Subject: Casualty drone for forward aid posts

Hello,

Our rescue service brings injured people out of valleys where a stretcher party needs hours. We want an uncrewed quadcopter drone with a litter pod slung below it, for one adult lying flat. Payload is 181 kg, person and medical kit together. We would take 30 a year.

Loaded, it should fly level for at least 40 minutes and hover for 5 minutes at the pick-up. If its main source of power fails after that hover, it must still come down from 100 m under power. With rotors turning it has to stay inside a 4.3 m square. Our trailer limits it to 280 kg without fuel and casualty. The litter goes straight onto an ambulance deck 2.4 m long and 1.0 m wide, and two people must be able to change it without tools.

Whatever carries the casualty must hold three times the weight of the loaded litter. The head needs shelter from the rotor wash, but the medic must be able to see the face. Expect rain, dust and 40 °C. Anyone beside the aircraft, or holding the radio, must be able to stop it, yet one broken wire must not bring it down.

Every post has petrol and a 600 V DC ground supply.

It will be built by a light fabrication shop that works in metal and plastic. The shop cannot lay up composites, and at this volume there is no money for steel moulds. We aim at a build cost of 250,000 euros each.

Please tell us what you would propose.

Regards,
Head of field equipment

# The design

**What has to be lifted**

I start with mass, because it sets everything else. I allow 250 kg for the empty aircraft with its litter, 24 kg of fuel and the 181 kg payload. That makes 455 kg, or 1,116 N on each rotor in hover.

Larger rotors need less power. Rotors of 1.9 m would still fit the 4.3 m square and save about a fifth of the induced power, but their discs would reach over the hull and the litter and blow on the patient. At 1.53 m across, all four discs lie beside the litter; in plan its head end just reaches under the edge of the front pair. Rotors of 1.2 m would need 1.27 times the power, so I stay at 1.53 m.

Each disc has 1.83 m². Ideal hover power is 1,116 N × 15.8 m/s = 17.6 kW. At a figure of merit near 0.69 that becomes 25.5 kW at the shaft, or 98 N m at 2,490 rpm. Four rotors take 102 kW, and about 117 kW from the supply after losses.

**Petrol for distance, batteries for hover**

Batteries alone fail on mass. Forty minutes at about 85 kW is 57 kWh, and packs of 1.95 kWh at 12 kg each would weigh 350 kg. Driving the rotors by shafts from an engine would need gearboxes and variable pitch. I choose a series hybrid: a 100 kW rotary engine, a 90 kW generator, and two packs on the 600 V rail that the ground supply already dictates.

The generator carries level flight, estimated at 82 to 88 kW. In hover the packs add the missing 27 kW. Each gives 115 A, so both give 138 kW, enough to hold the aircraft up without the engine.

**Rotors without gears**

A geared motor would be smaller, but it adds oil, wear and another part that can drop a patient. A direct-drive outrunner with a stack 80 mm long works at 98 N m / (2π × 0.071² × 0.08) = 39 kPa in its air gap. That is too much for air cooling, so the stator sits on a water jacket. The bought motor is rated at 110 N m, with 165 N m at peak.

The rotor shaft is turned from 42CrMo4 and runs in an angular contact bearing with a deep-groove bearing above it. The bell, turned from 7075, carries the magnets and has a long sleeve that guides it on the shaft before the magnets reach the stator. Housing, socket and cone are turned from 6061.

A 0.5 kg blade pulls 0.5 × 0.353 × 335² = 20 kN at 3,200 rpm. One M12 bolt through two 8 mm plates holds it in double shear at 88 MPa. The blades are bought, since the shop cannot make them.

**Arms and the twist of yawing**

At 3,200 rpm a rotor lifts 1.84 kN. The rear arm reaches 1,141 mm beyond its outer clamp, which gives 2.1 kN m. A bought carbon tube, 75 mm outside and 67 mm inside, sees 140 MPa there. A 50 mm tube with the same wall would be 3.7 times softer. Phase leads, encoder lead and coolant hoses run inside the tube.

Two milled clamps 144 mm apart turn the bending into a couple of 14.6 kN. Folded channels tie each pair of clamps together between an upper and a lower deck.

Yawing loads one diagonal pair of rotors harder, and an open keel would twist. So a bulkhead on the inner side and a riveted web on the outer side close each pair of decks into a box. Rivets stand 21 mm apart along the keel, with one gap for the rear sling anchor.

Carbon plate would be lighter, but the shop has no lay-up and the price leaves no room to start one. Keel, decks, webs and trays are 3 mm 5052 sheet, cut by laser, folded where they are not flat, and drilled together in one jig.

**Skin, fuel and heat**

With no steel moulds, the large shells are vacuum-formed in 2.5 mm PC-ABS V0, which resists flame beside the engine. The nose is printed in PA12, in halves because the whole is wider than the printer. The fuel tank is rotationally moulded HDPE under an aluminium cover, which separates it from the batteries. A 1 mm stainless firewall stands between the tank and the engine.

The cooling pack moves about 1.6 kg/s of air. Taking up 73 kW warms that air by 45 K, so on a 40 °C day it leaves at 85 °C. It enters through slots under the tail and leaves at the tail grille.

**Hanging a patient**

The litter is a 4 mm vacuum-formed ABS tub, estimated at 35 kg complete. Fittings riveted to its rim would put the patient's weight on plastic and rivets. Instead, two belly straps run right under the tub and four slings lift their ends. The slings' buckles press on the rim, so a 44 × 2 mm tube fills it.

The front slings stand closer to the litter's middle and carry two thirds of a weight that lies there, but 83% with the casualty's head on its pad, which brings the body's centre of mass some 150 mm forward. At three times the loaded weight each then pulls 2.7 kN. The 10 mm buckle pins are the parts to watch: the belly strap pulls its pin with 2.9 kN, and 1.45 kN × 16.2 mm gives 239 MPa in bending. Soft stainless steel yields near 200 MPa, so these pins and the links' must be hardened ones.

Each sling hangs from the belly on a 12 mm ball-lock pin that comes out by hand. HDPE skids keep straps and rivets off the ground. A tinted polycarbonate dome hinges over the head, and air reaches the patient through the gap between its band and the tub. A turn button holds it shut.

**A stop circuit that fails safe both ways**

There are two separate 28 V channels. Each has its own converter, flight computer, contactor and engine lane. The stop button, key and radio receiver each have a contact in both channels, so any of them opens both and stops the aircraft. One broken wire in this circuit opens only one channel, and the aircraft flies on. Button and key are on the port side, midway between the rotors.

**Building and servicing**

The frame is riveted first, then come power plant, tank, nose and shells. The finished arms slide in through their collars and the clamps are drawn tight. Inverters, batteries, covers and rotors follow, and the litter hangs on last. The front cover comes off for batteries and avionics, and the canopy for the engine. Refuelling and charging are done from outside; a 600 V pack needs nearly 700 V to fill, so a step-up charger, not in the model yet, must be added.

**Check against the brief**

- Payload 181 kg: to be tested. Hover needs 98 of the 110 N m rated, and 104 with the 30 kg that legs and other changes may add.
- Level flight, 40 minutes: to be tested. 24 kg / (0.3 kg/kWh × 94 kW) gives about 50 minutes. With 30 kg more it is missed: level flight then takes 90 to 97 kW, so generator and engine must grow.
- Hover, 5 minutes: to be tested as drawn, missed with 30 kg more. 80% of 3.9 kWh at 27 kW lasts about 7 minutes, or under 6 at 40 °C, when thinner air raises 117 kW to 122. At 485 kg hover takes 117 × (485 / 455)^1.5 = 129 kW, and the packs' share of 39 kW lasts only 4.8 minutes.
- Descent from 100 m: missed at the 80% used above, and still to be tested. After five minutes' hover 1.65 kWh remain if the packs are drained right out, which is 51 s at 117 kW, or 150 m at 3 m/s; 80% leaves 0.87 kWh, or 80 m, and only 40 m at 40 °C. At 485 kg and 40 °C, with 134 kW, hover and descent take 3.67 + 1.24 kWh, so each pack must hold at least 4.91 / (2 × 0.8) = 3.1 kWh. Built like the present ones, such packs take 1.6 times the room, which has to be found in the hull.
- 4.3 m square: met, 3.86 × 3.76 m over the blade tips.
- 280 kg: estimated at 250 kg, to be weighed. That is without the legs and the other changes the aircraft needs, which may add 30 kg at most. Larger packs take 14 kg of that (2.3 kWh at 12 kg per 1.95 kWh), so whether the rest fits must be worked out.
- Ambulance deck: met, 2,170 × 888 mm over the buckles with the dome shut. Fully open, the dome leans out over the head end. At 104° it would make the litter about 2.46 m long, too long for the deck, so cords and hinge stop it at 95°, which makes 2.38 m.
- Change without tools: met for the empty litter, 35 kg on four hand-released pins; missed for a full one, which weighs up to 216 kg and needs more hands. A hand-pumped lifting trolley for 250 kg must therefore come with each aircraft, but two people can use it only when there are legs that hold the litter high enough to run it under.
- Three times the load: missed with soft pins; with hardened ones, to be tested by a proof pull.
- Head shelter and view, rain, dust and 40 °C: to be tested.
- Stopping: met by radio; missed from starboard, where there is no button, and from port, where one must step into a gap of 0.70 m between turning rotors. Each side needs a button held out beyond the discs but inside the 4.3 m square; the booms for them, about 1.7 m long from the hull, have to be worked out. Whether a radio stop in flight, which drops the casualty, should land the aircraft instead must be asked of the buyer.
- One broken wire: met in the stop circuit; missed in a rotor's power and phase leads, since four rotors leave none to spare, and in the single leads of generator, cooling pack and fuel pump, whose loss forces a landing. Each must be doubled, either lead able to carry the full current; the room for them in arms, firewall and contactor box has to be worked out.
- Cost at 30 a year: not costed, which must be done before release. Folded sheet, formed shells, and bought tubes and blades serve it.

The weak spots are my own trade-offs. The aircraft has no legs, so it needs a ground stand that is not part of this design. Without one the hull would come down on the casualty, so it must have legs astride the litter, and packs, generator and engine must be worked out again for their weight. None of the changes I ask for is in the model that follows, and all of them hold up its release. The generator has only 2 to 8 kW to spare in loaded level flight, so recharging after a hover is slow. The litter can swing, and nothing but the flight control damps it, so crossed straps, released by hand too, must brace it to the belly; their pull, and hooks that keep them clear of casualty and legs, have to be worked out. Seen from the side, its rear slings slant while the front ones are plumb, so it can settle up to 60 mm forward under load (0.34 of the weight × 170 mm of slant).

design.py (build123d, millimetres) builds the pieces and their assembly, and ends with product, the parts list, where each made piece names the folder of its shop programs. Its other words: bodies: what moves as one, the first standing still; joins: how the copies of a body hold; joints: a tree, each at 0 in the pose drawn; after: joints that move first; holds_by: the pair that keeps a setting, or hand, or load; stops: copies that meet at the end of a range; loops: pins that close a linkage; cables: drawn only; order: each copy with the way it comes from, and how far; show: about six seconds of the product at work; stands: false if it is held, hung or bolted down; carries: the load of its use; yearly: how many are made in a year; spec: the ratings, loads, sizes and flows of such a product; drives: what moves each axis; tools: tool points with their payload; balances: it walks, flies, swims or balances. Part 1 of 5:

FILE: design.py
"""Hybrid quadcopter with a slung casualty litter. Nose toward -y, port (left) side toward +x."""
import functools
import math

from build123d import *


YEARLY = 30
ARM_Z = 1358  # arm axes above the floor; the aircraft's pieces are drawn about this plane
LITTER_Y = 150
BOTH = (1, -1)
UP, DOWN = (Align.CENTER, Align.CENTER, Align.MIN), (Align.CENTER, Align.CENTER, Align.MAX)
CLEAR = {3: 3.4, 4: 4.5, 5: 5.5, 6: 6.6, 8: 9, 10: 11}
PITCH = {3: 0.5, 4: 0.7, 5: 0.8, 6: 1, 8: 1.25, 10: 1.5, 12: 1.75}
RIVET_HOLE = 4.9
CLINCH_HOLE = 6.4  # for M5 self-clinching nuts
FOAM_BITE = 0.3  # foam strips are drawn as squeezed, and this far into what they press on

WALL, LAP_GAP, CREASE_R = 2.5, 0.6, 10
WASHER_T = 0.75  # rubber, squeezed into the lap at each screw
UNDER = WALL + LAP_GAP  # depth of what laps under the outer shells
LEAN = 1.2  # degrees of tumblehome
KEEL_V = 5  # the belly is a shallow vee
HALF_WIDTH, SHOULDER_Z, SHOULDER_SLOPE = 320, 198, 0.91


def shoulder(z):
    return HALF_WIDTH - SHOULDER_SLOPE * (z - SHOULDER_Z), z


# y, ridge z, top edge x and z, shoulder x and z, chine z, belly edge x and z
STATIONS = [(-1362, -68, 92, -70, 103, -77, -91, 90, -97),
            (-1338, -56, 97, -60, 111, -70, -90, 93, -99),
            (-1088, 77, 134, 68, 200, 26, -83, 120, -120),
            (-850, 151, 167, 138, 250, 103, -84, 158, -146),
            (-600, 212, 201, 197, 290, 158, -84, 190, -164),
            (-360, 253, 233, 240, 315, 189, -84, 205, -170),
            (-130, 268, *shoulder(260), *shoulder(SHOULDER_Z), -84, 205, -170),
            (-40, 289, *shoulder(288), *shoulder(SHOULDER_Z), -84, 205, -170),
            (50, 357, *shoulder(351), *shoulder(SHOULDER_Z), -84, 205, -170),
            (450, 339, *shoulder(332), *shoulder(SHOULDER_Z), -84, 205, -170),
            (700, 327, *shoulder(320), *shoulder(242), -84, 180, -154),
            (1094, 276, 132, 271, 154, 246, -63, 105, -93)]
TIP, NOSE, FORE, AFT = (0, 1), (1, 2), (2, 6), (6, 11)  # first and last station of each stretch
MITRES = {7: 0.2, 8: 0.3}  # the creases under and over the windscreen lie further aft on the inside
NOSE_Y, TAIL_Y = STATIONS[2][0], STATIONS[-1][0]
NOSE_LAP, NOSE_WALL = 36, 4
COVER_FRONT, COVER_REAR, TAIL_SEAM = -1077, -134, 440
SEAM_FRONT_Z, SEAM_REAR_Z, SEAM = -18, 52, 3  # the front cover's lower edge, and the gap at a seam
SIDE_TOP, SPINE_LOW, SPINE_FRONT, SPINE_REAR = 203, 172, -162, 838
SIDE_OUTLINE = [(COVER_FRONT, -200), (TAIL_SEAM - SEAM, -200), (TAIL_SEAM - SEAM, SIDE_TOP), (32, SIDE_TOP), (-48, 277), (COVER_REAR + 8, 252),
                (COVER_REAR + 8, SEAM_REAR_Z - SEAM), (COVER_FRONT, SEAM_FRONT_Z - SEAM)]
COVER_OUTLINE = [(COVER_FRONT, SEAM_FRONT_Z), (COVER_REAR, SEAM_REAR_Z), (COVER_REAR, 400), (COVER_FRONT, 400)]
TAIL_OUTLINE = [(TAIL_SEAM + SEAM, -200), (TAIL_Y + 20, -200), (TAIL_Y + 20, 400), (806, 400), (806, 300), (570, SIDE_TOP), (TAIL_SEAM + SEAM, SIDE_TOP)]
CANOPY_OUTLINE = [(236, -36), (300, 45), (300, 505), (200, 715)]  # port half, in plan
HATCH_OUTLINE = [(220, -8), (280, 58), (280, 495), (190, 676)]  # the opening under the canopy
WINDOW = [(54, 345), (-28, 286), (52, 225), (500, 225), (688, 315)]  # y, z on the shoulder facet
WINDOW_T, WINDOW_LAP = 2, 16
ARM_HOLE = (104, 86)
GILL, GILL_Z, GILLS = (11, 32), -108, [*range(-960, -700, 22), *range(110, 420, 22)]  # air for nose and engine bay, too narrow for a finger
INLETS, INLET_MARGIN = range(520, 970, 18), 12  # slots across the tail's underside, 0.11 m2 for the radiator
SCORE_R, SCORE_DEEP, SCORE_X, NOSE_SCORE_BREAK = 1.5, 0.5, 70, 0.6  # panel lines; the nose's lower one meets the shoulder at this share of its length
PLUG_Z, PLUG_HOLE, PLUG_D, PLUG_H = 100, 32, 44, 7  # the round cap over each rear collar
TAB, TAB_Y = (60, 40), (-900, -330)  # tongues behind the front cover's lower edge

# ---- Arms
SWEEP = 32
ROOT_Y = {1: 410, -1: -440}  # where the rear (1) and front (-1) arm axes cross the middle plane
REACH = {1: 1370, -1: 1225}  # from there to the rotor axis
CORNERS = [(1, -1), (-1, -1), (-1, 1), (1, 1)]  # side and end: front left, front right, rear right, rear left
BLADE_ANGLES = (134, 135, 128, 88)
TUBE_D, TUBE_BORE, TUBE_START = 75, 67, 62
CLAMP_AT, CLAMP_W, CLAMP_L, CLAMP_H, CLAMP_SLIT, CLAMP_BOLT = (85, 229), 116, 36, 45, 0.5, 48
CROSS_HOLE = 8.2  # drilled through tube and plug from the deck's hole, with the pod held level in the frame's jig
CLAMP_PLAY, LEAD_IN = 0.2, 1  # a tube slides in while the bolts are slack; drawn tight, they spring webs and decks by this play
ROOT_PLUG_L, ROOT_PLUG_WALL, ROOT_PLUG_WEB = 46, 3, 14
COLLAR_R, COLLAR_BORE_R, COLLAR_H, COLLAR_SCREW_R, GASKET_T = 75, 51, 26, 63, 3
COLLAR_RISE, GASKET_SHIFT, GASKET_HOLE = 16, 6.5, (82, 75)

# ---- Motor pod, from its underside
POD_R, POD_ARM_Z, POD_SEAM_Z, POD_SPIGOT_R, POD_BORE_R, BASE_R, BASE_TOP = 89, 70, 138, 86, 82, 79, 26
FOOT_R, FOOT_TOP, POD_GROOVE = 84, 38, (127, 129)
SOCKET_R, SOCKET_BORE_R, SOCKET_STOP, SOCKET_END, SOCKET_RIVET = 43, 35.5, 98, 143, 122
LEAD_Z, LEAD_SLOT, GROMMET_X, GROMMET_T = 49, (50, 16), 72, 16  # the slot passes the leads' plugs; the grommet then grips the leads and roofs them under the bell's rim
MOTOR_LEADS, COOLANT_Y, COOLANT_D = [(-10, 6), (-3, 6), (4, 6), (10.5, 5)], 18, 8  # place across the slot, and diameter: three phases and the encoder; two hoses
BASE_SCREW_Z, BASE_SCREWS, CONE_SCREW_Z, CONE_SCREWS = 14, (30, 90, 150, 210, 270, 330), 144, (60, 180, 300)
COVER_Z, COVER_T, COVER_SCREW_R, COVER_SCREWS = 1, 2, 74, (0, 120, 240)
VENT_R, VENT_D, VENTS = 56, 22, 6
SHAFT_R, BEARING_R, BEARING_W, LOW_BEARING_Z, TOP_BEARING_Z = 15, 31, 16, 32, 122
SHIM_T, NUT_H = 0.2, 9  # the shim is chosen to preload the bearings; DIN 981 sizes of a KMK 6 nut
STACK_Z, STACK, STATOR_BORE_R, STATOR_R, MAGNET_R, BELL_BORE_R = 60, 80, 38, 70.7, 71.5, 78
SLOTS, SLOT_R, SLOT_MOUTH, TOOTH_W = 24, (56, 69.5), 5, 9  # each tooth carries a coil of nine turns
POLES, MAGNET_T, MAGNET_GAP = 28, 2.5, 2.5
JACKET_Z, JACKET_R, CHANNEL, SPIGOT_X, END_TURNS = 42, 54, (43, 48), (44, 62), (68, 6)  # the stator's hub is a water jacket
KEY, KEY_Z, KEY_DEEP = (8, 7, 40), 85, 4  # DIN 6885
FLANGE_Z, BELL_Z, NECK_Z, HUB_Z, NECK_R = 142, 152, 157, 214, 38
SLEEVE_R, SLEEVE_TOP = 17, 180  # the bell's sleeve runs on the shaft's pilot before the magnets reach the stator
BELL_SCREW_L = 55
HUB_T, ROOT_T, HUB_R, HUB_BOLT_R, LUG_AT, LUG_R, LUG_BOLT = 8, 20, 52, 26, 74, 22, 12
HUB_TOP = HUB_Z + 2 * HUB_T + ROOT_T
CAP_H, CAP_SEAT = 11, 8
BELL_WINDOW_R, BELL_WINDOW_D, PILOT_R = 54, 22, 12.5
ENCODER_R, ENCODER_Z, ENCODER_SCREW_R, ENCODER_SCREWS, BOARD_T = 38, 7, 32, (60, 180, 300), 1.6
THERMISTOR_ANGLE, MAGNET_Z = 120, 11.5
SEAT_R, JOURNAL_R = BEARING_R - 0.018, SHAFT_R + 0.005  # N7 and m5: the seats still grip at the jacket's 65 C. Cold, they take 0.02 of the top bearing's C4 play
FIT, WELD_FIT, GLUE_GAP = 0.04, 0.2, 0.15  # off the radius of a spigot; the housing draws a little when its socket is welded on
AIR_GAP = 6  # round the neck: air for the magnets passes here, through the bell's windows and the cover's slots
HOUSING = [(BASE_R + 0.5, 0), (FOOT_R - 1, 0), (FOOT_R, 1), (FOOT_R, FOOT_TOP), (POD_R, 44), (POD_R, POD_SEAM_Z - 1.5), (POD_R - 1.5, POD_SEAM_Z), (POD_SPIGOT_R - WELD_FIT, POD_SEAM_Z),
           (POD_SPIGOT_R - WELD_FIT, 149.5), (POD_SPIGOT_R - 0.7, 150), (POD_BORE_R, 150), (POD_BORE_R, 41), (77, 36), (77, BASE_TOP), (BASE_R, BASE_TOP), (BASE_R, 0.5)]
SOCKET = [(SOCKET_BORE_R, 74), (SOCKET_R, 74), (SOCKET_R, SOCKET_END - 1.5), (SOCKET_R - 1.5, SOCKET_END), (TUBE_D / 2 + GLUE_GAP + 1, SOCKET_END),
          (TUBE_D / 2 + GLUE_GAP, SOCKET_END - 1), (TUBE_D / 2 + GLUE_GAP, SOCKET_STOP), (SOCKET_BORE_R, SOCKET_STOP)]
CARRIER = [(69, 3), (BASE_R - 0.8, 3), (BASE_R - WELD_FIT, 3.6), (BASE_R - WELD_FIT, BASE_TOP - 1), (BASE_R - 1, BASE_TOP), (46, BASE_TOP), (42, 30), (42, JACKET_Z), (STATOR_BORE_R - FIT, JACKET_Z),
           (STATOR_BORE_R - FIT, 137), (STATOR_BORE_R - 1, 138), (BEARING_R + 0.5, 138), (SEAT_R, 137.5), (SEAT_R, TOP_BEARING_Z), (28, TOP_BEARING_Z),
           (28, LOW_BEARING_Z + BEARING_W), (SEAT_R, LOW_BEARING_Z + BEARING_W), (SEAT_R, LOW_BEARING_Z - 1), (BEARING_R + 0.5, LOW_BEARING_Z - 2), (BEARING_R + 0.5, 20), (67, 20), (69, 18)]
CONE = [(POD_SPIGOT_R + 0.5, POD_SEAM_Z), (POD_R - 1, POD_SEAM_Z), (POD_R, POD_SEAM_Z + 1), (POD_R, 152), (45, 175), (NECK_R + AIR_GAP, 175), (NECK_R + AIR_GAP, 172), (45, 172),
        (83, 151.5), (POD_SPIGOT_R, 151.5), (POD_SPIGOT_R, POD_SEAM_Z + 0.5)]
BELL = [(BELL_BORE_R + 0.5, STACK_Z - 1), (80.5, STACK_Z - 1), (80.5, 148), (66, NECK_Z), (SLEEVE_R, NECK_Z), (SLEEVE_R, SLEEVE_TOP - 1), (SLEEVE_R - 1, SLEEVE_TOP), (PILOT_R, SLEEVE_TOP),
        (PILOT_R, BELL_Z + 0.5), (PILOT_R + 0.5, BELL_Z), (66, BELL_Z), (75, 145), (75, STACK_Z + STACK), (BELL_BORE_R, STACK_Z + STACK), (BELL_BORE_R, STACK_Z - 0.5)]
SHAFT_END, THREAD_END, RELIEF_R, RELIEF_END, PILOT_TOP = 19, 31, 13.8, 34, HUB_TOP - 0.5
SHAFT = [(0, SHAFT_END), (SHAFT_R - 1.2, SHAFT_END), (SHAFT_R, SHAFT_END + 1.2), (SHAFT_R, THREAD_END), (RELIEF_R, THREAD_END), (RELIEF_R, RELIEF_END), (JOURNAL_R, RELIEF_END),
         (JOURNAL_R, 138), (18.5, 138), (18.5, FLANGE_Z), (35, FLANGE_Z), (35, BELL_Z), (PILOT_R - FIT / 2, BELL_Z), (PILOT_R - FIT / 2, PILOT_TOP - 1), (PILOT_R - 1, PILOT_TOP), (0, PILOT_TOP)]
HOLDER_SEAT = (10, 6)  # in the shaft's end; the holder keeps the encoder's magnet away from the steel
HOLDER = [(0, MAGNET_Z + 3), (3.05, MAGNET_Z + 3), (3.05, MAGNET_Z + 0.5), (7, MAGNET_Z + 0.5), (7, SHAFT_END), (HOLDER_SEAT[0] / 2 - FIT, SHAFT_END), (HOLDER_SEAT[0] / 2 - FIT, SHAFT_END + 5),
          (HOLDER_SEAT[0] / 2 - 0.5, SHAFT_END + 5.5), (0, SHAFT_END + 5.5)]
SPACER_L = TOP_BEARING_Z - LOW_BEARING_Z - BEARING_W - SHIM_T
SPACER = [(SHAFT_R + 0.1, 0), (18.5, 0), (18.5, SPACER_L), (SHAFT_R + 0.1, SPACER_L)]
NECK = [(PILOT_R, SLEEVE_TOP + 1.5), (PILOT_R + 0.5, SLEEVE_TOP + 1), (SLEEVE_R + 0.5, SLEEVE_TOP + 1), (SLEEVE_R + 0.5, NECK_Z), (NECK_R, NECK_Z), (NECK_R, 184), (NECK_R - 1.5, 184), (NECK_R - 1.5, 187),
        (NECK_R, 187), (NECK_R, 197), (NECK_R - 1.5, 197), (NECK_R - 1.5, 200), (NECK_R, 200), (NECK_R, HUB_Z), (PILOT_R, HUB_Z)]
HUB_SPACER = [(PILOT_R + 0.5, 0), (HUB_R - 4, 0), (HUB_R - 4, ROOT_T), (PILOT_R + 0.5, ROOT_T), (PILOT_R, ROOT_T - 0.5), (PILOT_R, 0.5)]
CAP = [(4.5, 0), (16, 0), (16, 8.5), (HUB_R - 4, 8.5), (HUB_R - 4, 0), (HUB_R, 0), (HUB_R, CAP_H - 1.5), (HUB_R - 1.5, CAP_H), (13, CAP_H), (10, CAP_SEAT), (4.5, CAP_SEAT)]
COLLAR = [(COLLAR_BORE_R, 0), (COLLAR_R, 0), (COLLAR_R, COLLAR_H - 8), (COLLAR_R - 3, COLLAR_H - 3), (COLLAR_R - 8, COLLAR_H), (COLLAR_BORE_R + 4, COLLAR_H), (COLLAR_BORE_R, COLLAR_H - 4)]
# Blade: distance from its bolt, chord ahead of and behind the radius, thickness, pitch in degrees, and how egg-shaped the section is.
# Moulded carbon on a foam core, 0.5 kg: it pulls 12 kN on its bolt in hover and 20 kN at full speed
BLADE = [(10, 19, 19, 19.2, 0, 0), (55, 21, 23, 18, 5, 0.1), (110, 32, 44, 16, 16, 0.3), (180, 44, 62, 14, 19, 0.4), (280, 50, 72, 11, 16, 0.4),
         (400, 50, 74, 9, 13, 0.4), (520, 48, 72, 8, 11, 0.4), (620, 45, 68, 7, 9, 0.4), (665, 36, 62, 6, 8, 0.4), (690, 8, 52, 5, 8, 0.4)]
CHORD_STATIONS = [0, 7, 16, 32, 55, 80, 105, 128, 148, 164, 173, 180]  # degrees, from the leading to the trailing edge
BLADE_EDGE, BLADE_WASHER_T, BLADE_SHANK = 1, 2.5, 38

SHEET, BEND_R, LIP = 3, 3, 25
KEEL_X, KEEL_FLOOR, KEEL_TOP, KEEL_GAP = 250, -162, 150, 5
INSIDE_X, FLOOR_Z = KEEL_X - SHEET, KEEL_FLOOR + SHEET
DECK_Z = CLAMP_H + 2 * SHEET  # the decks' outer faces: clamp, flange of its web, deck
DECK_IN, DECK_OUT, DECK_TOP, DECK_RIVET_Z = -25, 205, 76, 65  # along y from the arm root, away from the middle
DECK_RIVETS = (-2, 19, 40, 82, 103, 124, 145, 166)  # with a gap under the rear sling anchor
BULKHEAD_RIVETS, DECK_SLOT, DECK_SLOT_R = range(-210, 211, 42), (88, 52, 14), 20
DECK_WEB_W, DECK_WEB_R, DECK_WEB_RIVET_X = 204, 5, range(-90, 91, 30)  # between a tray's walls
WING_END, WING_HOLE = 228, (100, 82)
BAY = {end: ROOT_Y[end] + end * DECK_IN for end in BOTH}  # outer faces of the bulkheads
BULKHEAD_TOP, WALL_RIVET_Z, FLOOR_RIVET_X, FLANGE_RIVET = 85, (-95, -20, 60), (-150, 0, 150), 16
FIREWALL_Y, FIREWALL_T, FIREWALL_GAP, SEAL = 72, 1, 9, (14, 6)  # it stops short of the outer skin, and a seal closes the gap
PIPE_X, PIPE_Z, POWER_X, POWER_Z, FUEL_X, FUEL_Z, SIDE_LANE_X = (157, 172), 148, (178, 205), 170, (32, 48), 243, 284  # lanes of the hoses and cables that pass it
BUS_LANE, ENGINE_LANE, MAIN_LANE_Z, SPUR_LANE_Z = (164.5, 140), (157, 190), 45, 80
SIDE_LANES = [*((x, PIPE_Z, 12) for x in PIPE_X), (*BUS_LANE, 5), (*ENGINE_LANE, 5)]
# middle and size of each opening in it, and x, z and diameter of what passes there
TRANSITS = {"Left transit": ((184, 167), (76, 64), [*SIDE_LANES, *((x, POWER_Z, 18) for x in POWER_X)]),
            "Right transit": ((-164, 167), (36, 64), [(-x, z, d) for x, z, d in SIDE_LANES]),
            "Fuel transit": ((40, FUEL_Z), (40, 28), [(FUEL_X[0], FUEL_Z, 4), (FUEL_X[1], FUEL_Z, 8)]),
            "Power transit": ((SIDE_LANE_X, 58), (36, 66), [(SIDE_LANE_X, MAIN_LANE_Z, 25), (SIDE_LANE_X, SPUR_LANE_Z, 5)])}
TRANSIT_R = 10
TRAY_X, TRAY_TAB, TRAY_RIVET_X, NOSE_TRAY_TOP, TAIL_TRAY_TOP = 110, 140, 128, -12, -3
NOSE_SCREW_Z, GRILLE_RIVET_Z, GRILLE_SCREW_Z, GRILLE_Y = (-58, -28), (-55, -20), (-20, 200), 1092
BRACKET_Y, BRACKET_W, SIDE_SCREW_Z = (-80, 360), 40, 186
POST_Y, POST_Z = (-40, 200, 340), -151
ANCHOR_Y, ANCHOR_X, ANCHOR_Z, ANCHOR_W, ANCHOR_R, ANCHOR_BOLT_Z, BUSH_R, PIN_D = (-105, 470), 285, -140, 24, 19, (-25, 10), 12, 12
ANCHOR_T, ANCHOR_SLOT = 26, (30, -164, -84)

# ---- Power plant and avionics
ENGINE_Y, ENGINE_Z, BEARER_Y, BEARER_W, BUFFER_X, BUFFER_H, ENGINE_BOLT_X = 229, 15, 70, 52, 175, 30, (-10, 90)
BEARER_TOP = FLOOR_Z + BUFFER_H + SHEET
GENERATOR_FACE, GENERATOR_BOLT_R, GENERATOR_R, HOSE_X, HOSE_Z = -60, 122, 112, (-10, 90), 165
EXHAUST_X, EXHAUST_Z, EXHAUST_D, EXHAUST_WALL, EXHAUST_Y, EXHAUST_R, EXHAUST_BEND = 40, -110, 45, 1.5, 345, 90, 35
EXHAUST_STEPS = [262, (EXHAUST_R, EXHAUST_BEND), 83, (EXHAUST_R, -EXHAUST_BEND), 92]
EXHAUST_FLANGE_T, EXHAUST_BOLT, WRAP_T, WRAP_ENDS, EXHAUST_WAY = 6, 34, 5, (14, 24), (100, 64)
SHIELD_W, SHIELD_Z, SHIELD_END, SHIELD_TAB, SHIELD_RIVET_Z = 104, (-146, -84), 720, 24, (-95, -125)
SILENCER_Z = EXHAUST_Z + 2 * EXHAUST_R * (1 - math.cos(math.radians(EXHAUST_BEND))) + EXHAUST_STEPS[2] * math.sin(math.radians(EXHAUST_BEND))
SILENCER_Y, SILENCER_L, SILENCER_OVAL, SILENCER_FEET = 850, 200, (128, 70), (890, 1010)
# 1.6 kg/s of air takes 65 kW from the engine and 8 kW from motors and inverters: 190 Pa in the inlets, 900 in the cores, 1100 in the guard
RADIATOR, RADIATOR_FACE, RADIATOR_Z, RADIATOR_SCREW_Y, HOSE_D = (440, 100, 260), 705, 5, (725, 785), 32
FAN_R, FAN_Y, FAN_Z, FAN_SCREW_R, GUARD_PITCH = 117, 900, 137, 140, 12
TANK_Y, TANK, TANK_WALL, TANK_R, TANK_DRAFT, FILLER_Y, FILLER_R, FILLER_H = -157, (250, 434, 350), 4, 25, 1.5, -70, 30, 22
PAD, PAD_GAP = (150, 50), 12  # squeezed by a third, the pads take up the moulding's scatter and its swelling
TANK_Z, TANK_COVER_T, TANK_FOOT_X, TANK_FOOT_Y, TANK_RIVET_Z = FLOOR_Z + PAD_GAP, 2, 151, (-310, -160, -10), (-135, 150)
TANK_FRONT, TANK_COVER_X, TANK_COVER_TOP = TANK_Y - TANK[1] / 2 - PAD_GAP, TANK[0] / 2 + PAD_GAP, TANK_Z + TANK[2] + PAD_GAP  # inside the cover
SUMP, SUMP_Y, SUMP_DEEP = (170, 60), TANK_Y + FILLER_Y, 8
SPILL_DRAIN, COUPLING_Y, COUPLING_D = (50, 40), 15, 36  # a leak runs out through floor and belly; fuel goes in from outside, under the starboard chine
BATTERY, BATTERY_X, BATTERY_Y, BATTERY_Z, BATTERY_GAP = (97, 244, 288), 190.5, -259, -8, 3  # its lower outer edge follows the keel's chamfer at this gap
BATTERY_REBATE = (2, 25)  # along its lower inner edge, clear of the tank cover's rivet
BATTERY_LUG_Y, BATTERY_LUG_T, BATTERY_PEG_X, BATTERY_PEG = 85, 6, 175, 12  # it hangs on the keel's lip, and two pegs stand in the floor
BOX_L, BOX_DEEP, BOX_EARS, BOX_PLUG_X = 212, 58, (118, 55), 291
BOX_Z, CONTACTOR_H, RECTIFIER_Y, RECTIFIER_H = 49, 184, 229, 150
POWER_PLUG_D, POWER_PLUG_Y = 26, range(BATTERY_Y - 90, BATTERY_Y + 91, 45)  # on top of the contactor box, with a finger's room between them
FRONT_PLUGS, GENERATOR_PLUG_Y, FAN_PLUG = [(126, 26), (80, 16), (50, 16), (20, 12), (-28, 12)], 317, (200, 110)  # height and diameter on its front face
SERVICE_Y, SERVICE_Z, SERVICE_D = (BATTERY_Y - 45, BATTERY_Y + 45), -15, 42  # its isolator and its charging inlet stand out through the port shell
INVERTER, INVERTER_AT, INVERTER_Z, INVERTER_EARS = (145, 170, 62), (162, 90), 76, [(x, y) for x in (-27, 58) for y in (-98, 98)]
TRAY_FLOOR = -DECK_TOP + SHEET
CONVERTER_X, CONVERTER_Y, CONVERTER_SCREWS = 53, -722, (-40, 40)
BOARD, BOARD_X, BOARD_Y, BOARD_HOLES, BOARD_POST = (96, 90), 52, -850, (42, 39), 10
BOARD_PLUGS = dict(supply=(-29, 34), engine=(-9, 34), stop=(9, 34), contactor=(27, 34), computer=(-22, -34), radio=(22, -34))
RECEIVER, RECEIVER_Z, RECEIVER_SCREW = (80, 60, 24), -15, 22
PLATE, PLATE_Y, PLATE_DAMPERS, DAMPER_H, COMPUTER_X = (190, 140), -995, (84, 58), 15, 45
SENSOR_AT, SENSOR_TILT, SENSOR_PAD, SENSOR_WINDOW, SENSOR_SCREW = (45, -1230, -99), 10, (70, 80), 52, 33  # in the nose: the litter lies 27 degrees behind their axes
SWITCH_X, SWITCH_Y, SWITCH_Z, SWITCH_HOLE, SWITCH_WINDOWS = 319, (15, -45), -45, 22.3, (44, 34)  # stop button and key: over the litter's port side, midway between the rotors
PANEL_Y, PANEL_Z, PANEL_RIVET_Y = (-75, 45), (-12, 20), (-60, -15, 30)

# ---- Litter, about the middle of its underside
TUB_T, TUB_RUN, TUB_FLOOR, TUB_FLAT, TUB_R, TUB_LEAN, BEAD_R, RIM_TOP = 4, 661, 14, 281, 75, 5, 18, 282
TUB_SIDE = (RIM_TOP - TUB_T / 2 - TUB_FLOOR - (TUB_R + BEAD_R) * (1 - math.sin(math.radians(TUB_LEAN)))) / math.cos(math.radians(TUB_LEAN))
TUB_PATH = ((0, TUB_FLOOR), 0, [TUB_FLAT, (TUB_R, 90 - TUB_LEAN), TUB_SIDE, (BEAD_R, TUB_LEAN - 90), 13, (BEAD_R, -87), 45])
RIM_LOW = 234  # where the skirt is trimmed
RIM_R, RIM_TUBE_D, RIM_TUBE_WALL, BED_Z = 396, 44, 2, TUB_FLOOR + TUB_T / 2
RIM_TUBE_Z = RIM_TOP - TUB_T - RIM_TUBE_D / 2
HANDLE, HANDLE_Z, HANDLE_DEEP, HANDLE_LIP = (92, 56), 176, 30, 9
DOME_T, DOME_R, DOME_Z, DOME_TOP, DOME_SHOULDER, DOME_RUN = 3, 357, 275, 490, 150, 186
BAND_Z, BAND_H, REST = 252, 40, (120, 36, 16)  # the patient breathes through the gap between band and tub
HOOP_Y, HOOP_W, HOOP_FOOT = -479, 40, (7, 5, 36)  # it opens with the dome. Its port foot: degrees short of upright, a straight, and the flat over the rim
DOME_LINE_X, STITCH_X, LINE_W, LINE_H = 145, (60, 270), 3, 0.2  # the dome's seams stand proud, the cover's stitching is sunk
HINGE_Y, HINGE_Z, HINGE_W, TONGUE_W, HINGE_BOLT_X, TONGUE_SCREW_Z = -TUB_RUN - 384, 296, 72, 20, 28, (259, 269)
HINGE_FOOT, HINGE_STOP, DOME_OPEN = 4, 6.7, 95  # open, the dome stays within the ambulance deck's length
CORD_D, CORD_BAND, CORD_WALL, CORD_SAG = 4, (42, 262), (15, 240), 110.5  # check cords: degrees round the head end, and height
BUTTON_Y, BUTTON_REACH, BUTTON_TAIL, BUTTON_W, BUTTON_T, BUTTON_SPACER = -448, 28, 20, 18, 5, 4  # on the port rim
SHEET_Z, SHEET_TOP, SHEET_SHOULDER, SHEET_T, SHEET_FRONT = 270, 405, 60, 3, -335  # the thermal cover
WEB_T, WEB_W, WEB_LEG, WEB_RIVET, WEB_Y, WEB_BUCKLE_X, BUCKLE_BARS, BUCKLE_BAR_R = 1.5, 38, 70, 55, (-165, 135, 435), -180, 56, 2.5
WEB_TAIL, WEB_DIP, WEB_LAP = 45, 8, 70  # the ends that are folded back and sewn: at a buckle, and at a harness strap's foot
RESTRAINT_Y, RESTRAINT_X, RESTRAINT_TOP = (-380, 30, 380), 280, 262  # chest, hips and knees
MATTRESS, MATTRESS_R, MATTRESS_T, HEAD_PAD_Y = (470, 1930), 205, 25, -840  # 1990 are clear between handle and foot wall
BED_R, BED_T, DRAIN_AT, DRAIN_D = TUB_FLAT - 2, 9, (245, 745), 10
BED_TOP = BED_Z + BED_T
SKID, SKID_X, SKID_RAMP, SKID_END_BOLT, SKID_SINK = (40, 1400, BED_Z - TUB_T), 258, 60, 640, 1.5  # they keep straps and rivets off the ground
STRAP_PLATE, STRAP_PLATE_R, STRAP_BOLT_Y, BED_WASHER_T = (20, 72, 6), 2.5, 26, 1.6
SLING_T, SLING_W, SLING_LOOP_R, SLING_Y, BELLY_RIVET_X = 2, 50, 6.1, (-105, 640), 200
SLING_THROAT, SLING_LAP = 17, 95  # from a pin to where the tail meets its strap, and the length that is sewn
BUCKLE_X, BUCKLE_Z, BUCKLE_L, BUCKLE_R = 434, 250, 66, 9  # about its lower pin
LINK_L, LINK_W, LINK_R, LINK_PIN, EARS_W, FORK_DEEP, FORK_R = 64, 66, 15, 10, 59.5, 24, 5.5
ANCHOR_GAP, STRAP_GAP = ANCHOR_W + 5, SLING_W + 0.6
SLING_SPANS = [Vector(ANCHOR_X - BUCKLE_X, top - low, ARM_Z + ANCHOR_Z - BUCKLE_Z) for top, low in zip(ANCHOR_Y, SLING_Y)]  # front and rear
SLING_LEAN = math.degrees(math.atan2(SLING_SPANS[0].X, SLING_SPANS[0].Z))
SLING_SLANT = [math.degrees(math.asin(-span.Y / span.length)) for span in SLING_SPANS]  # the rear links and buckles lie along their straps, and their outer pins are skewed
LINK_NOSE, BUCKLE_NOSE = (0, 3), (0, 6)  # more metal beyond a skewed pin


# ---------------------------------------------------------------- Features that many pieces share
def sin(degrees):
    return math.sin(math.radians(degrees))


def cos(degrees):
    return math.cos(math.radians(degrees))


def facing(at, way, across=None):
    """A place whose z axis points along way."""
    return Plane(at, x_dir=across, z_dir=way).location


def around(r, z, angles):
    """Places on a cylinder, facing outward."""
    return [facing((r * cos(a), r * sin(a), z), (cos(a), sin(a), 0)) for a in angles]


def circle_of(r, z, angles):
    return [Pos(r * cos(a), r * sin(a), z) for a in angles]


def turned(outline, mode=Mode.ADD):
    with BuildSketch(Plane.XZ) as profile:
        Polygon(*outline, align=None)
    revolve(profile.sketch, Axis.Z, mode=mode)


def drill(places, d, depth, above=1):
    """Holes against the z axis of each place."""
    with Locations(*[place * Pos(0, 0, above) for place in places]):
        Cylinder(d / 2, depth + above, align=DOWN, mode=Mode.SUBTRACT)


def tap(places, d, depth, deeper=None):
    """Threaded holes; a blind one goes on at the tap drill's size."""
    drill(places, d, depth, 0.01)
    if deeper:
        drill(places, round(d - PITCH[d], 1), deeper)


def sink(places, d, above=0.5):
    """Countersinks for ISO 10642 heads."""
    with Locations(*[place * Pos(0, 0, above) for place in places]):
        Cone(d / 2, 1.12 * d + above, 0.62 * d + above, align=DOWN, mode=Mode.SUBTRACT)


def block(low, high, mode=Mode.ADD):
    with Locations(low):
        Box(*(b - a for a, b in zip(low, high)), align=Align.MIN, mode=mode)


def boss(places, d, height):
    with Locations(*places):
        Cylinder(d / 2, height, align=UP)


def prism(plane, outline, half, mode=Mode.ADD, r=0):
    with BuildSketch(plane) as shape:
        Polygon(*outline, align=None)
        if r:
            fillet(shape.vertices(), r)
    extrude(shape.sketch, half, both=True, mode=mode)


def slots(plane, centres, size, half, r=None):
    with BuildSketch(plane) as shape:
        with Locations(*centres):
            RectangleRounded(*size, r) if r else SlotOverall(*size)
    extrude(shape.sketch, half, both=True, mode=Mode.SUBTRACT)


def score(line):
    """A panel line, as a ball cutter leaves it whose centre runs along the edge."""
    with BuildSketch(Plane(line @ 0, z_dir=line % 0)) as section:
        Circle(SCORE_R)
    sweep(section.sketch, path=line, mode=Mode.SUBTRACT)


def both_halves(half):
    return [*half, *((-x, y) for x, y in half[::-1])]


def track(path, offset=0):
    """The line at an offset to the left of a path: start, heading, then lengths and (radius, degrees to the left)."""
    at, way, edges = Vector(path[0]), Vector(cos(path[1]), sin(path[1])), []
    for step in path[2]:
        left = Vector(-way.Y, way.X)
        if isinstance(step, tuple):
            centre = at + left * math.copysign(*step)
            edges.append(Edge.make_three_point_arc(*(centre + (at + left * offset - centre).rotate(Axis.Z, step[1] * f) for f in (0, 0.5, 1))))
            at, way = centre + (at - centre).rotate(Axis.Z, step[1]), way.rotate(Axis.Z, step[1])
        else:
            edges.append(Edge.make_line(at + left * offset, at + left * offset + way * step))
            at += way * step
    return edges


def strip(path, t):
    """The section of sheet or webbing whose middle follows a path."""
    a, b = track(path, t / 2), track(path, -t / 2)
    return Face(Wire([*a, *b, Edge.make_line(a[0] @ 0, b[0] @ 0), Edge.make_line(a[-1] @ 1, b[-1] @ 1)]))


def corners(points, r=BEND_R + SHEET / 2):
    """A path through corner points, bent to a radius at each."""
    legs = [Vector(b) - Vector(a) for a, b in zip(points, points[1:])]
    ways = [math.degrees(math.atan2(v.Y, v.X)) for v in legs]
    turns = [0, *((b - a + 180) % 360 - 180 for a, b in zip(ways, ways[1:])), 0]
    back = [r * math.tan(math.radians(abs(a) / 2)) for a in turns]
    steps = [step for k, leg in enumerate(legs) for step in (leg.length - back[k] - back[k + 1], (r, turns[k + 1]))]
    return points[0], ways[0], steps[:-1]


def wrapped(stops):
    """A path drawn taut round circles (x, y, radius; negative turns right), from a point to a point."""
    legs = []
    for (x0, y0, r0), (x1, y1, r1) in zip(stops, stops[1:]):
        span = math.hypot(x1 - x0, y1 - y0)
        legs.append((math.degrees(math.atan2(y1 - y0, x1 - x0) - math.asin((r1 - r0) / span)), math.sqrt(span ** 2 - (r1 - r0) ** 2)))
    steps = [legs[0][1]]
    for (before, _), (way, length), (_, _, r) in zip(legs, legs[1:], stops[1:]):
        steps += [(abs(r), (way - before) % 360 if r > 0 else -((before - way) % 360)), length]
    return stops[0][:2], legs[0][0], steps


def sewn_tail(first, second, t, throat, length, r=6):
    """Two stops of a wrapped path: a loop's tail, which lies for a length on the leg from the first circle to the second."""
    span, sense = Vector(second[:2]) - Vector(first[:2]), math.copysign(1, first[2])
    way = span.normalized().rotate(Axis.Z, -math.degrees(math.asin((second[2] - first[2]) / span.length)))
    inward = Vector(-way.Y, way.X) * sense
    start = Vector(first[:2]) - inward * (abs(first[2]) - t - 0.1) + way * throat
    tip, bend = start + way * length, start + inward * r
    return [(tip.X, tip.Y, 0), (bend.X, bend.Y, -sense * r)]


def fold(plane, path, low, high, t=SHEET):
    """A folded strip, from low to high along the plane's normal."""
    extrude(plane.offset(low) * strip(path, t), high - low, dir=plane.z_dir)


ALONG_Y = Plane((0, 0, 0), x_dir=(1, 0, 0), z_dir=(0, -1, 0))  # x and z, with -y as its normal


def fold_along_y(path, y0, y1, t=SHEET):
    fold(ALONG_Y, path, -max(y0, y1), -min(y0, y1), t)


def mirrored(part, about=Plane.YZ):
    with BuildPart() as other:
        add(part.mirror(about))
    return other.part


# ---------------------------------------------------------------- Skin
def ring(k):
    y, ridge, top_x, top_z, shoulder_x, shoulder_z, chine_z, belly_x, belly_z = STATIONS[min(max(k, 0), len(STATIONS) - 1)]
    chine_x = shoulder_x + (shoulder_z - chine_z) * math.tan(math.radians(LEAN))
    half = [(belly_x, belly_z), (chine_x, chine_z), (shoulder_x, shoulder_z), (top_x, top_z)]
    return [Vector(x, y, z) for x, z in [(0, belly_z - KEEL_V), *half, (0, ridge), *((-x, z) for x, z in half[::-1])]]


def station(k, inset):
    """The corners of a station, with each facet moved inward by inset."""
    here, out = ring(k), []
    for j, (corner, fore, aft) in enumerate(zip(here, ring(k - 1), ring(k + 1))):
        run = (corner - fore).normalized() + (aft - corner).normalized() if 0 < k < len(STATIONS) - 1 else aft - fore
        a, b = (run.cross(here[(i + 1) % len(here)] - here[i]).normalized() for i in (j - 1, j))
        det = a.X * b.Z - a.Z * b.X
        out.append((corner.X - inset * (b.Z - a.Z) / det, corner.Z - inset * (a.X - b.X) / det))
    return out


def section_at(y, inset=0):
    """Aft of the windscreen: the port corners of the skin (x, z), from the belly's middle to the ridge."""
    k = max(k for k, row in enumerate(STATIONS) if row[0] <= y)
    share = (y - STATIONS[k][0]) / (STATIONS[k + 1][0] - STATIONS[k][0])
    return [Vector(fore) * (1 - share) + Vector(aft) * share for fore, aft in zip(station(k, inset)[:6], station(k + 1, inset))]


@functools.cache
def hull(stretch, inset=0):
    with BuildPart() as solid:
        for k in range(stretch[0], stretch[1] + 1):
            with BuildSketch(Plane.XZ.offset(-STATIONS[k][0] - MITRES.get(k, 0) * inset)) as outline:
                Polygon(*station(k, inset), align=None)
                fillet([v for v in outline.vertices() if abs(v.X) > 1], CREASE_R - inset if k > 1 else 3)
        loft(ruled=stretch != FORE)
    return solid.part


@functools.cache
def shell(stretches, inset=0):
    with BuildPart() as skin:
        for stretch in stretches:
            add(hull(stretch, inset) - hull(stretch, inset + WALL))
    return skin.part


@functools.cache
def skin_point(x, y, z):
    ray = Axis((x, y, 500), (0, 0, -1)) if z is None else Axis((500, y, z), (-1, 0, 0))
    return min(hull(FORE if y < STATIONS[FORE[1]][0] else AFT).find_intersection_points(ray), key=lambda hit: (hit[0] - ray.position).length)


def on_skin(x=None, y=0, z=None, side=1):
    """The place on the outer skin over (x, y) or beside (y, z), facing outward."""
    at, way = skin_point(x, y, z)
    return facing((side * at.X, at.Y, at.Z), (0 if x == 0 else side * way.X, way.Y, way.Z))


def under_skin(place, depth):
    """Where a screw's axis meets the skin's layer at that depth."""
    ray = Axis(place.position, Plane(place).z_dir)
    hits = hull(FORE if place.position.Y < STATIONS[FORE[1]][0] else AFT, depth).find_intersection_points(ray)
    return place * Pos(0, 0, -min((hit[0] - place.position).length for hit in hits))


def panel_line(x, front, rear, depth=0, run_out=0, count=1):
    """Along the top of the skin's layer at that depth, through count + 1 points; a straight one may run on past both ends."""
    spots = [on_skin(x=abs(x), y=front + (rear - front) * k / count, side=-1 if x < 0 else 1) for k in range(count + 1)]
    points = [(spot * Pos(0, 0, SCORE_R - SCORE_DEEP - depth)).position for spot in spots]
    more = (points[-1] - points[0]).normalized() * run_out
    return Edge.make_spline(points) if count > 1 else Edge.make_line(points[0] - more, points[1] + more)


def arm(side, end):
    """An arm's axes: x along it from the middle plane, z up."""
    return Pos(0, ROOT_Y[end], 0) * Rot(0, 0, math.degrees(math.atan2(end * sin(SWEEP), side * cos(SWEEP))))


def arm_y(end, x):
    return ROOT_Y[end] + end * x * math.tan(math.radians(SWEEP))


@functools.cache
def collar_seat(side, end):
    """On the skin under a collar's middle; its x axis points the way that the arm leans."""
    y = arm_y(end, 300)
    for _ in range(4):
        seat = Plane(on_skin(y=y, z=0))
        middle = seat.origin + seat.z_dir * COLLAR_RISE
        y += arm_y(end, middle.X) - middle.Y
    seat = Plane(on_skin(y=y, z=0, side=side))
    return facing(seat.origin, seat.z_dir, Vector(0, 0, side * end).cross(seat.z_dir))


def collar_holes(z=0):
    return circle_of(COLLAR_SCREW_R, z, (45, 135, 225, 315))


def collar_screws(side, end):
    """The two lower ones, from inside: the upper half of a front collar lies over the cover, which lifts out from behind it."""
    places = [collar_seat(side, end) * hole * Pos(0, 0, -WALL - 0.2) * Rot(180, 0, 0) for hole in collar_holes()]
    return [place for place in places if place.position.Z < 0]


def arm_hole(end):
    return arm_y(end, abs(collar_seat(1, end).position.X)), 0


def screws_at(*spots):
    return {side: [on_skin(side=side, **spot) for spot in spots] for side in BOTH}


POST_SCREWS = screws_at(*(dict(y=y, z=POST_Z) for y in POST_Y))
BRACKET_SCREWS = screws_at(*(dict(y=y, z=SIDE_SCREW_Z) for y in BRACKET_Y))
SIDE_NOSE_SCREWS = screws_at(dict(y=-1065, z=-102))
COVER_NOSE_SCREWS = screws_at(dict(x=168, y=-1065))
COVER_SPINE_SCREWS = screws_at(dict(x=70, y=-148), dict(x=225, y=-148))
TAIL_SPINE_SCREWS = screws_at(dict(x=70, y=822), dict(y=470, z=SIDE_SCREW_Z), dict(y=680, z=195))
TAIL_GRILLE_SCREWS = screws_at(*(dict(y=1074, z=z) for z in GRILLE_SCREW_Z))
CANOPY_SCREWS = [on_skin(x=0, y=-23), *(on_skin(x=x, y=y, side=side) for x, y in ((200, -23), (70, 690), (165, 690)) for side in BOTH)]
SIDE_SCREWS = {side: POST_SCREWS[side] + BRACKET_SCREWS[side] + SIDE_NOSE_SCREWS[side] for side in BOTH}
TAIL_SCREWS = {side: TAIL_SPINE_SCREWS[side] + TAIL_GRILLE_SCREWS[side] for side in BOTH}
FRONT_COVER_SCREWS = [place for side in BOTH for place in COVER_NOSE_SCREWS[side] + COVER_SPINE_SCREWS[side]]
SPINE_NUTS = CANOPY_SCREWS + [place for side in BOTH for place in COVER_SPINE_SCREWS[side] + TAIL_SPINE_SCREWS[side]]
NOSE_NUTS = {side: SIDE_NOSE_SCREWS[side] + COVER_NOSE_SCREWS[side] for side in BOTH}
NOSE_SCREWS = {side: [facing((side * TRAY_RIVET_X, NOSE_Y, z), (0, 1, 0)) for z in NOSE_SCREW_Z] for side in BOTH}
PLUGS = screws_at(dict(y=arm_hole(1)[0], z=PLUG_Z))
COUPLING = on_skin(y=COUPLING_Y, z=POST_Z, side=-1)
SWITCHES = [facing((SWITCH_X, y, SWITCH_Z), (1, 0, 0), (0, 1, 0)) for y in SWITCH_Y]
SERVICE_PLACES = [facing((KEEL_X + BOX_DEEP, y, SERVICE_Z), (1, 0, 0), (0, 1, 0)) for y in SERVICE_Y]
SPILL_DRAINS = {side: Pos(side * SPILL_DRAIN[0], SPILL_DRAIN[1], KEEL_FLOOR) * Rot(180, 0, 0) for side in BOTH}
SENSORS = {side: facing((side * SENSOR_AT[0], *SENSOR_AT[1:]), (0, -sin(SENSOR_TILT), -cos(SENSOR_TILT)), (1, 0, 0)) for side in BOTH}
SENSOR_HOLES = [Pos(0, end * SENSOR_SCREW, 0) for end in BOTH]
SENSOR_SCREWS = {side: [SENSORS[side] * hole * Pos(0, 0, 5) for hole in SENSOR_HOLES] for side in BOTH}
COVER_LINES = [panel_line(0, COVER_FRONT - 6, COVER_REAR + 3, count=16)]
CANOPY_LINES = [panel_line(side * SCORE_X, STATIONS[8][0] + 10, STATIONS[10][0] - 10, run_out=25) for side in BOTH]
SPINE_LINES = [panel_line(0, COVER_REAR + 6, CANOPY_OUTLINE[0][1] - 10, UNDER), *(panel_line(side * SCORE_X, CANOPY_OUTLINE[-1][1], TAIL_OUTLINE[3][0], UNDER) for side in BOTH)]


def anchor_slot(y):
    width, low, high = ANCHOR_SLOT
    return (y, (low + high) / 2), (width, high - low)


def side_openings(side):
    """Places and diameters: the spill drain, and on the port side switches and charging inlet, on the other the fuel coupling."""
    port = [*zip(SWITCHES, SWITCH_WINDOWS), *((place * Pos(0, 0, 6), SERVICE_D + 6) for place in SERVICE_PLACES)]
    return [(SPILL_DRAINS[side] * Pos(0, 0, 10), 24), *(port if side > 0 else [(COUPLING, COUPLING_D - 2)])]


@functools.cache
def side_skin():
    with BuildPart() as side:
        add(shell((FORE, AFT)))
        split(bisect_by=Plane.YZ.offset(SEAM / 2))
        prism(Plane.YZ, SIDE_OUTLINE, 400, Mode.INTERSECT, r=5)
        slots(Plane.YZ, [arm_hole(-1)], ARM_HOLE, 400)
        slots(Plane.YZ, [(y, GILL_Z) for y in GILLS], GILL, 400, r=5)
        centre, size = anchor_slot(ANCHOR_Y[0])
        slots(Plane.YZ, [centre], size, 400, r=5)
        drill(SIDE_SCREWS[1], CLEAR[5], 5)
        drill(collar_screws(1, -1), CLEAR[5], 5)
    return side.part


def make_side(hand):
    with BuildPart() as side:
        add(side_skin() if hand > 0 else side_skin().mirror(Plane.YZ))
        for place, d in side_openings(hand):
            drill([place], d, 10, 15)
    return side.part


def make_left_side():
    return make_side(1)


def make_right_side():
    return make_side(-1)


def inlets():
    """In plan, the middle and size of each slot in the port tail: one row in the belly and one in the chamfer."""
    spans = []
    for y in INLETS:
        _, belly, chine, *_ = section_at(y)
        spans += [(y, 2 * INLET_MARGIN, round(belly.X) - INLET_MARGIN), (y, round(belly.X) + INLET_MARGIN, round(chine.X) - 2 * INLET_MARGIN)]
    return [(((inner + outer) / 2, y), (outer - inner, GILL[0])) for y, inner, outer in spans]


@functools.cache
def make_left_tail():
    with BuildPart() as tail:
        add(shell((AFT,)))
        split(bisect_by=Plane.YZ.offset(0.5))
        prism(Plane.YZ, TAIL_OUTLINE, 400, Mode.INTERSECT, r=5)
        slots(Plane.YZ, [arm_hole(1)], ARM_HOLE, 400)
        with BuildSketch() as grid:
            for centre, size in inlets():
                with Locations(centre):
                    RectangleRounded(*size, 5)
        extrude(grid.sketch, -200, mode=Mode.SUBTRACT)
        drill(PLUGS[1], PLUG_HOLE, 5)
        centre, size = anchor_slot(ANCHOR_Y[1])
        slots(Plane.YZ, [centre], size, 400, r=5)
        drill(TAIL_SCREWS[1], CLEAR[5], 5)
        drill(collar_screws(1, 1), CLEAR[5], 5)
    return tail.part


def make_right_tail():
    return mirrored(make_left_tail())


def make_front_cover():
    with BuildPart() as cover:
        add(shell((FORE,)))
        prism(Plane.YZ, COVER_OUTLINE, 400, Mode.INTERSECT)
        slots(Plane.YZ, [arm_hole(-1)], ARM_HOLE, 400)
        drill(FRONT_COVER_SCREWS, CLEAR[5], 5)
        score(*COVER_LINES)
    return cover.part


def make_spine():
    """The dark surround of the engine hatch; all the other shells lap over it."""
    with BuildPart() as spine:
        add(shell((FORE, AFT), UNDER))
        block((-400, SPINE_FRONT, SPINE_LOW), (400, SPINE_REAR, 400), Mode.INTERSECT)
        prism(Plane.XY.offset(330), both_halves(HATCH_OUTLINE), 105, Mode.SUBTRACT, r=10)
        drill(SPINE_NUTS + BRACKET_SCREWS[1] + BRACKET_SCREWS[-1], CLEAR[5], 8)
        for line in SPINE_LINES:
            score(line)
    return spine.part


def window_opening():
    """In plan: the window's outline, less its lap."""
    with BuildSketch() as opening:
        Polygon(*((shoulder(z)[0], y) for y, z in WINDOW), align=None)
        offset(amount=-WINDOW_LAP, kind=Kind.INTERSECTION)
        fillet(opening.vertices(), 6)
    return opening.sketch


def make_canopy():
    with BuildPart() as canopy:
        add(shell((AFT,)))
        prism(Plane.XY.offset(305), both_halves(CANOPY_OUTLINE), 95, Mode.INTERSECT)
        for opening in (window_opening(), window_opening().mirror(Plane.YZ)):
            extrude(opening, 400, dir=(0, 0, 1), mode=Mode.SUBTRACT)
        drill(CANOPY_SCREWS, CLEAR[5], 5)
        for line in CANOPY_LINES:
            score(line)
    return canopy.part


def window_place(side):
    """On the shoulder facet, over a line of glue: x runs aft and y up the slope."""
    out = Vector(side, 0, SHOULDER_SLOPE).normalized()
    middle = Vector(side * HALF_WIDTH, 0, SHOULDER_Z) + out * (0.1 + WINDOW_T / 2)
    return facing(middle, out * side, (0, 1, 0))


def make_window():
    with BuildPart() as window:
        prism(Plane.XY, [(y, (z - SHOULDER_Z) * math.hypot(1, SHOULDER_SLOPE)) for y, z in WINDOW], WINDOW_T / 2, r=4)
    return window.part


def nose_lines():
    """Its panel lines: along the ridge, along the top edge, and from the front cover's lower edge into the shoulder and along it."""
    front, rear = (ring(k) for k in NOSE)
    meet, seam = rear[3] + (front[3] - rear[3]) * NOSE_SCORE_BREAK, Vector(rear[3].X, NOSE_Y, SEAM_FRONT_Z)
    ends = [[hull(NOSE).closest_points(point)[0] for point in pair] for pair in ((front[5], rear[5]), (front[4], rear[4]), (meet, seam), (front[3], meet))]
    return [Edge.make_line(a + (a - b) * 0.02, b + (b - a) * 0.02).moved(Pos((a - Vector(0, a.Y, -80)).normalized() * SCORE_DEEP)) for a, b in ends]

@functools.cache
def make_left_nose():
    """Printed in halves, as the whole is wider than the printer"""
    with BuildPart() as nose:
        add(hull(FORE, UNDER) - hull(FORE, UNDER + WALL))
        split(bisect_by=Plane.XZ.offset(-NOSE_Y - NOSE_LAP))
        add(hull(NOSE))
        room = hull(NOSE, WALL).split(Plane.XZ.offset(NOSE_WALL - NOSE_Y)).split(Plane.XZ.offset(-STATIONS[1][0] - WALL), Keep.BOTTOM)
        add(room, mode=Mode.SUBTRACT)
        slots(Plane.XZ.offset(-NOSE_Y), [(0, -22)], (200, 130), 6, r=20)
        boss([place * Pos(0, 0, -14) for place in NOSE_SCREWS[1]], 16, 12)
        drill(NOSE_SCREWS[1], 6, 11)  # for heat-set inserts
        with BuildSketch(SENSORS[1]) as seat:
            RectangleRounded(*SENSOR_PAD, 5)
        add(extrude(seat.sketch, 30, mode=Mode.PRIVATE) & hull(NOSE, WALL / 2))
        drill([SENSORS[1]], SENSOR_WINDOW, 1, 30)
        drill(SENSOR_SCREWS[1], CLEAR[4], 6)
        drill(SENSOR_SCREWS[1], 9, 0, 30)
        for line in nose_lines():
            score(line)
        split(bisect_by=Plane.YZ.offset(0.05))
        drill(NOSE_NUTS[1], CLEAR[5], 8)
    return nose.part


def make_right_nose():
    return mirrored(make_left_nose())


def make_nose_tip():
    with BuildPart() as tip:
        add(hull(TIP))
        slots(Plane.XZ.offset(-STATIONS[1][0]), [(0, -82)], (176, 18), 16, r=6)
        with BuildSketch(Plane.YZ) as seam:
            Polygon(*((point.Y, point.Z) for point in (ring(1)[0], ring(0)[0], ring(0)[5], ring(1)[5])), align=None)
            add(offset(amount=-2 * SCORE_DEEP, kind=Kind.INTERSECTION, mode=Mode.PRIVATE), mode=Mode.SUBTRACT)
        extrude(seam.sketch, SCORE_R / 2, both=True, mode=Mode.SUBTRACT)
    return tip.part


def seam_z(y):
    return SEAM_FRONT_Z + (SEAM_REAR_Z - SEAM_FRONT_Z) * (y - COVER_FRONT) / (COVER_REAR - COVER_FRONT)


def tab_places(side):
    seats = [Plane(on_skin(y=y, z=seam_z(y) - 8, side=side)) for y in TAB_Y]
    return [facing(seat.origin - seat.z_dir * (WALL + 0.2), -seat.z_dir, Vector(0, 0, 1).cross(seat.z_dir)) for seat in seats]


def make_seam_tab():
    with BuildPart() as tab:
        with BuildSketch():
            RectangleRounded(*TAB, 6)
        extrude(amount=SHEET)
    return tab.part


# ---------------------------------------------------------------- Arms
def make_collar():
    with BuildPart() as collar:
        turned(COLLAR)
        tap([hole * Rot(180, 0, 0) for hole in collar_holes()], 5, 13, 16)
    return collar.part


def make_collar_gasket():
    with BuildPart() as gasket:
        with BuildSketch():
            Circle(COLLAR_R)
            with Locations((-GASKET_SHIFT, 0)):
                Ellipse(GASKET_HOLE[0] / 2, GASKET_HOLE[1] / 2, mode=Mode.SUBTRACT)
        extrude(amount=GASKET_T)
        drill(collar_holes(GASKET_T), CLEAR[5], GASKET_T)
    return gasket.part


def make_arm_tube(end):
    with BuildPart() as tube:
        with BuildSketch(Plane.YZ.offset(TUBE_START)):
            Circle(TUBE_D / 2)
            Circle(TUBE_BORE / 2, mode=Mode.SUBTRACT)
        extrude(amount=REACH[end] - SOCKET_STOP - TUBE_START)
        chamfer(tube.faces().sort_by(Axis.X)[0].outer_wire().edges(), LEAD_IN)
        drill([Pos(CLAMP_AT[0], 0, TUBE_D / 2)], CROSS_HOLE, TUBE_D)
        drill([facing((REACH[end] - SOCKET_RIVET, TUBE_D / 2, 0), (0, 1, 0))], RIVET_HOLE, TUBE_D)
    return tube.part


def make_root_plug():
    """Bonded into a tube's root: its web sleeves the cross bolt, and the leads and hoses pass on both sides."""
    r = TUBE_BORE / 2 - GLUE_GAP
    with BuildPart() as plug:
        with BuildSketch(Plane.YZ.offset(TUBE_START)) as section:
            Circle(r)
            Circle(r - ROOT_PLUG_WALL, mode=Mode.SUBTRACT)
            Rectangle(ROOT_PLUG_WEB, 2 * (r - 1))
            fillet([v for v in section.vertices() if abs(abs(v.X) - ROOT_PLUG_WEB / 2) < 0.01], 4)
        extrude(amount=ROOT_PLUG_L)
        chamfer(plug.faces().sort_by(Axis.X)[-1].outer_wire().edges(), LEAD_IN)
        drill([Pos(CLAMP_AT[0], 0, TUBE_D / 2)], CROSS_HOLE, TUBE_D)
    return plug.part


def clamp_profile():
    with BuildSketch(Plane.YZ) as profile:
        with Locations((0, (CLAMP_H + CLAMP_SLIT) / 2)):
            Rectangle(CLAMP_W, CLAMP_H - CLAMP_SLIT)
        Circle((TUBE_D + CLAMP_PLAY) / 2, mode=Mode.SUBTRACT)
        chamfer(profile.vertices().group_by(Axis.Y)[-1], 1)
    return profile.sketch


def make_clamp_half():
    """Drawn as the upper half, about the tube's axis."""
    r = (TUBE_D + CLAMP_PLAY) / 2
    with BuildPart() as clamp:
        extrude(clamp_profile(), CLAMP_L / 2, both=True)
        with Locations(*[facing((way * CLAMP_L / 2, 0, 0), (way, 0, 0)) for way in BOTH]):
            Cone(r - LEAD_IN, r + LEAD_IN, 2 * LEAD_IN, align=DOWN, mode=Mode.SUBTRACT)
        drill([Pos(0, side * CLAMP_BOLT, CLAMP_H) for side in BOTH], 10.5, CLAMP_H)
        drill([Pos(0, 0, CLAMP_H)], CROSS_HOLE, CLAMP_H)
    return clamp.part


CLAMP_WEB_HOLES = [Pos(along - sum(CLAMP_AT) / 2, CLAMP_BOLT, CLAMP_H + SHEET) for along in CLAMP_AT]


def make_clamp_web():
    """A channel over both clamps of an arm, drawn about their middle. It turns the arm's bending into push and pull in the decks."""
    y, z, reach = CLAMP_W / 2 + BEND_R + SHEET / 2, CLAMP_H + SHEET / 2, (CLAMP_AT[1] - CLAMP_AT[0]) / 2
    tip = CROSS_HOLE / 2 + 0.4
    with BuildPart() as web:
        fold(Plane.YZ, corners([(tip, -z), (y, -z), (y, z), (tip, z)]), -reach - CLAMP_L / 2, reach + CLAMP_L / 2)
        drill(CLAMP_WEB_HOLES, 10.5, 2 * DECK_Z)
    return web.part


# ---------------------------------------------------------------- Motor pod: its arm comes in along +x
BASE_SCREW_PLACES = around(FOOT_R, BASE_SCREW_Z, BASE_SCREWS)
CONE_SCREW_PLACES = around(POD_R, CONE_SCREW_Z, CONE_SCREWS)
COVER_SCREW_PLACES = [place * Rot(180, 0, 0) for place in circle_of(COVER_SCREW_R, COVER_Z, COVER_SCREWS)]
SOCKET_RIVET_PLACES = [facing((SOCKET_RIVET, side * SOCKET_R, POD_ARM_Z), (0, side, 0)) for side in BOTH]
SIX, THREE = range(30, 390, 60), (0, 120, 240)
BELL_SCREWS = circle_of(HUB_BOLT_R, FLANGE_Z + BELL_SCREW_L, THREE)  # they hold bell and neck while the rotor is off
KEY_PLACE = facing((KEY_DEEP - STATOR_BORE_R, 0, KEY_Z), (-1, 0, 0), (0, 0, 1))  # on the floor of the post's keyway


def make_pod_housing():
    with BuildPart() as housing:
        turned(HOUSING)
        turned([(POD_R - 1, POD_GROOVE[0]), (POD_R + 1, POD_GROOVE[0]), (POD_R + 1, POD_GROOVE[1]), (POD_R - 1, POD_GROOVE[1])], Mode.SUBTRACT)
        slots(Plane.YZ.offset(POD_R), [(0, LEAD_Z)], LEAD_SLOT, 12)
        drill(BASE_SCREW_PLACES, CLEAR[5], 7)
        sink(BASE_SCREW_PLACES, 5)
        tap(CONE_SCREW_PLACES, 3, 9)
    return housing.part
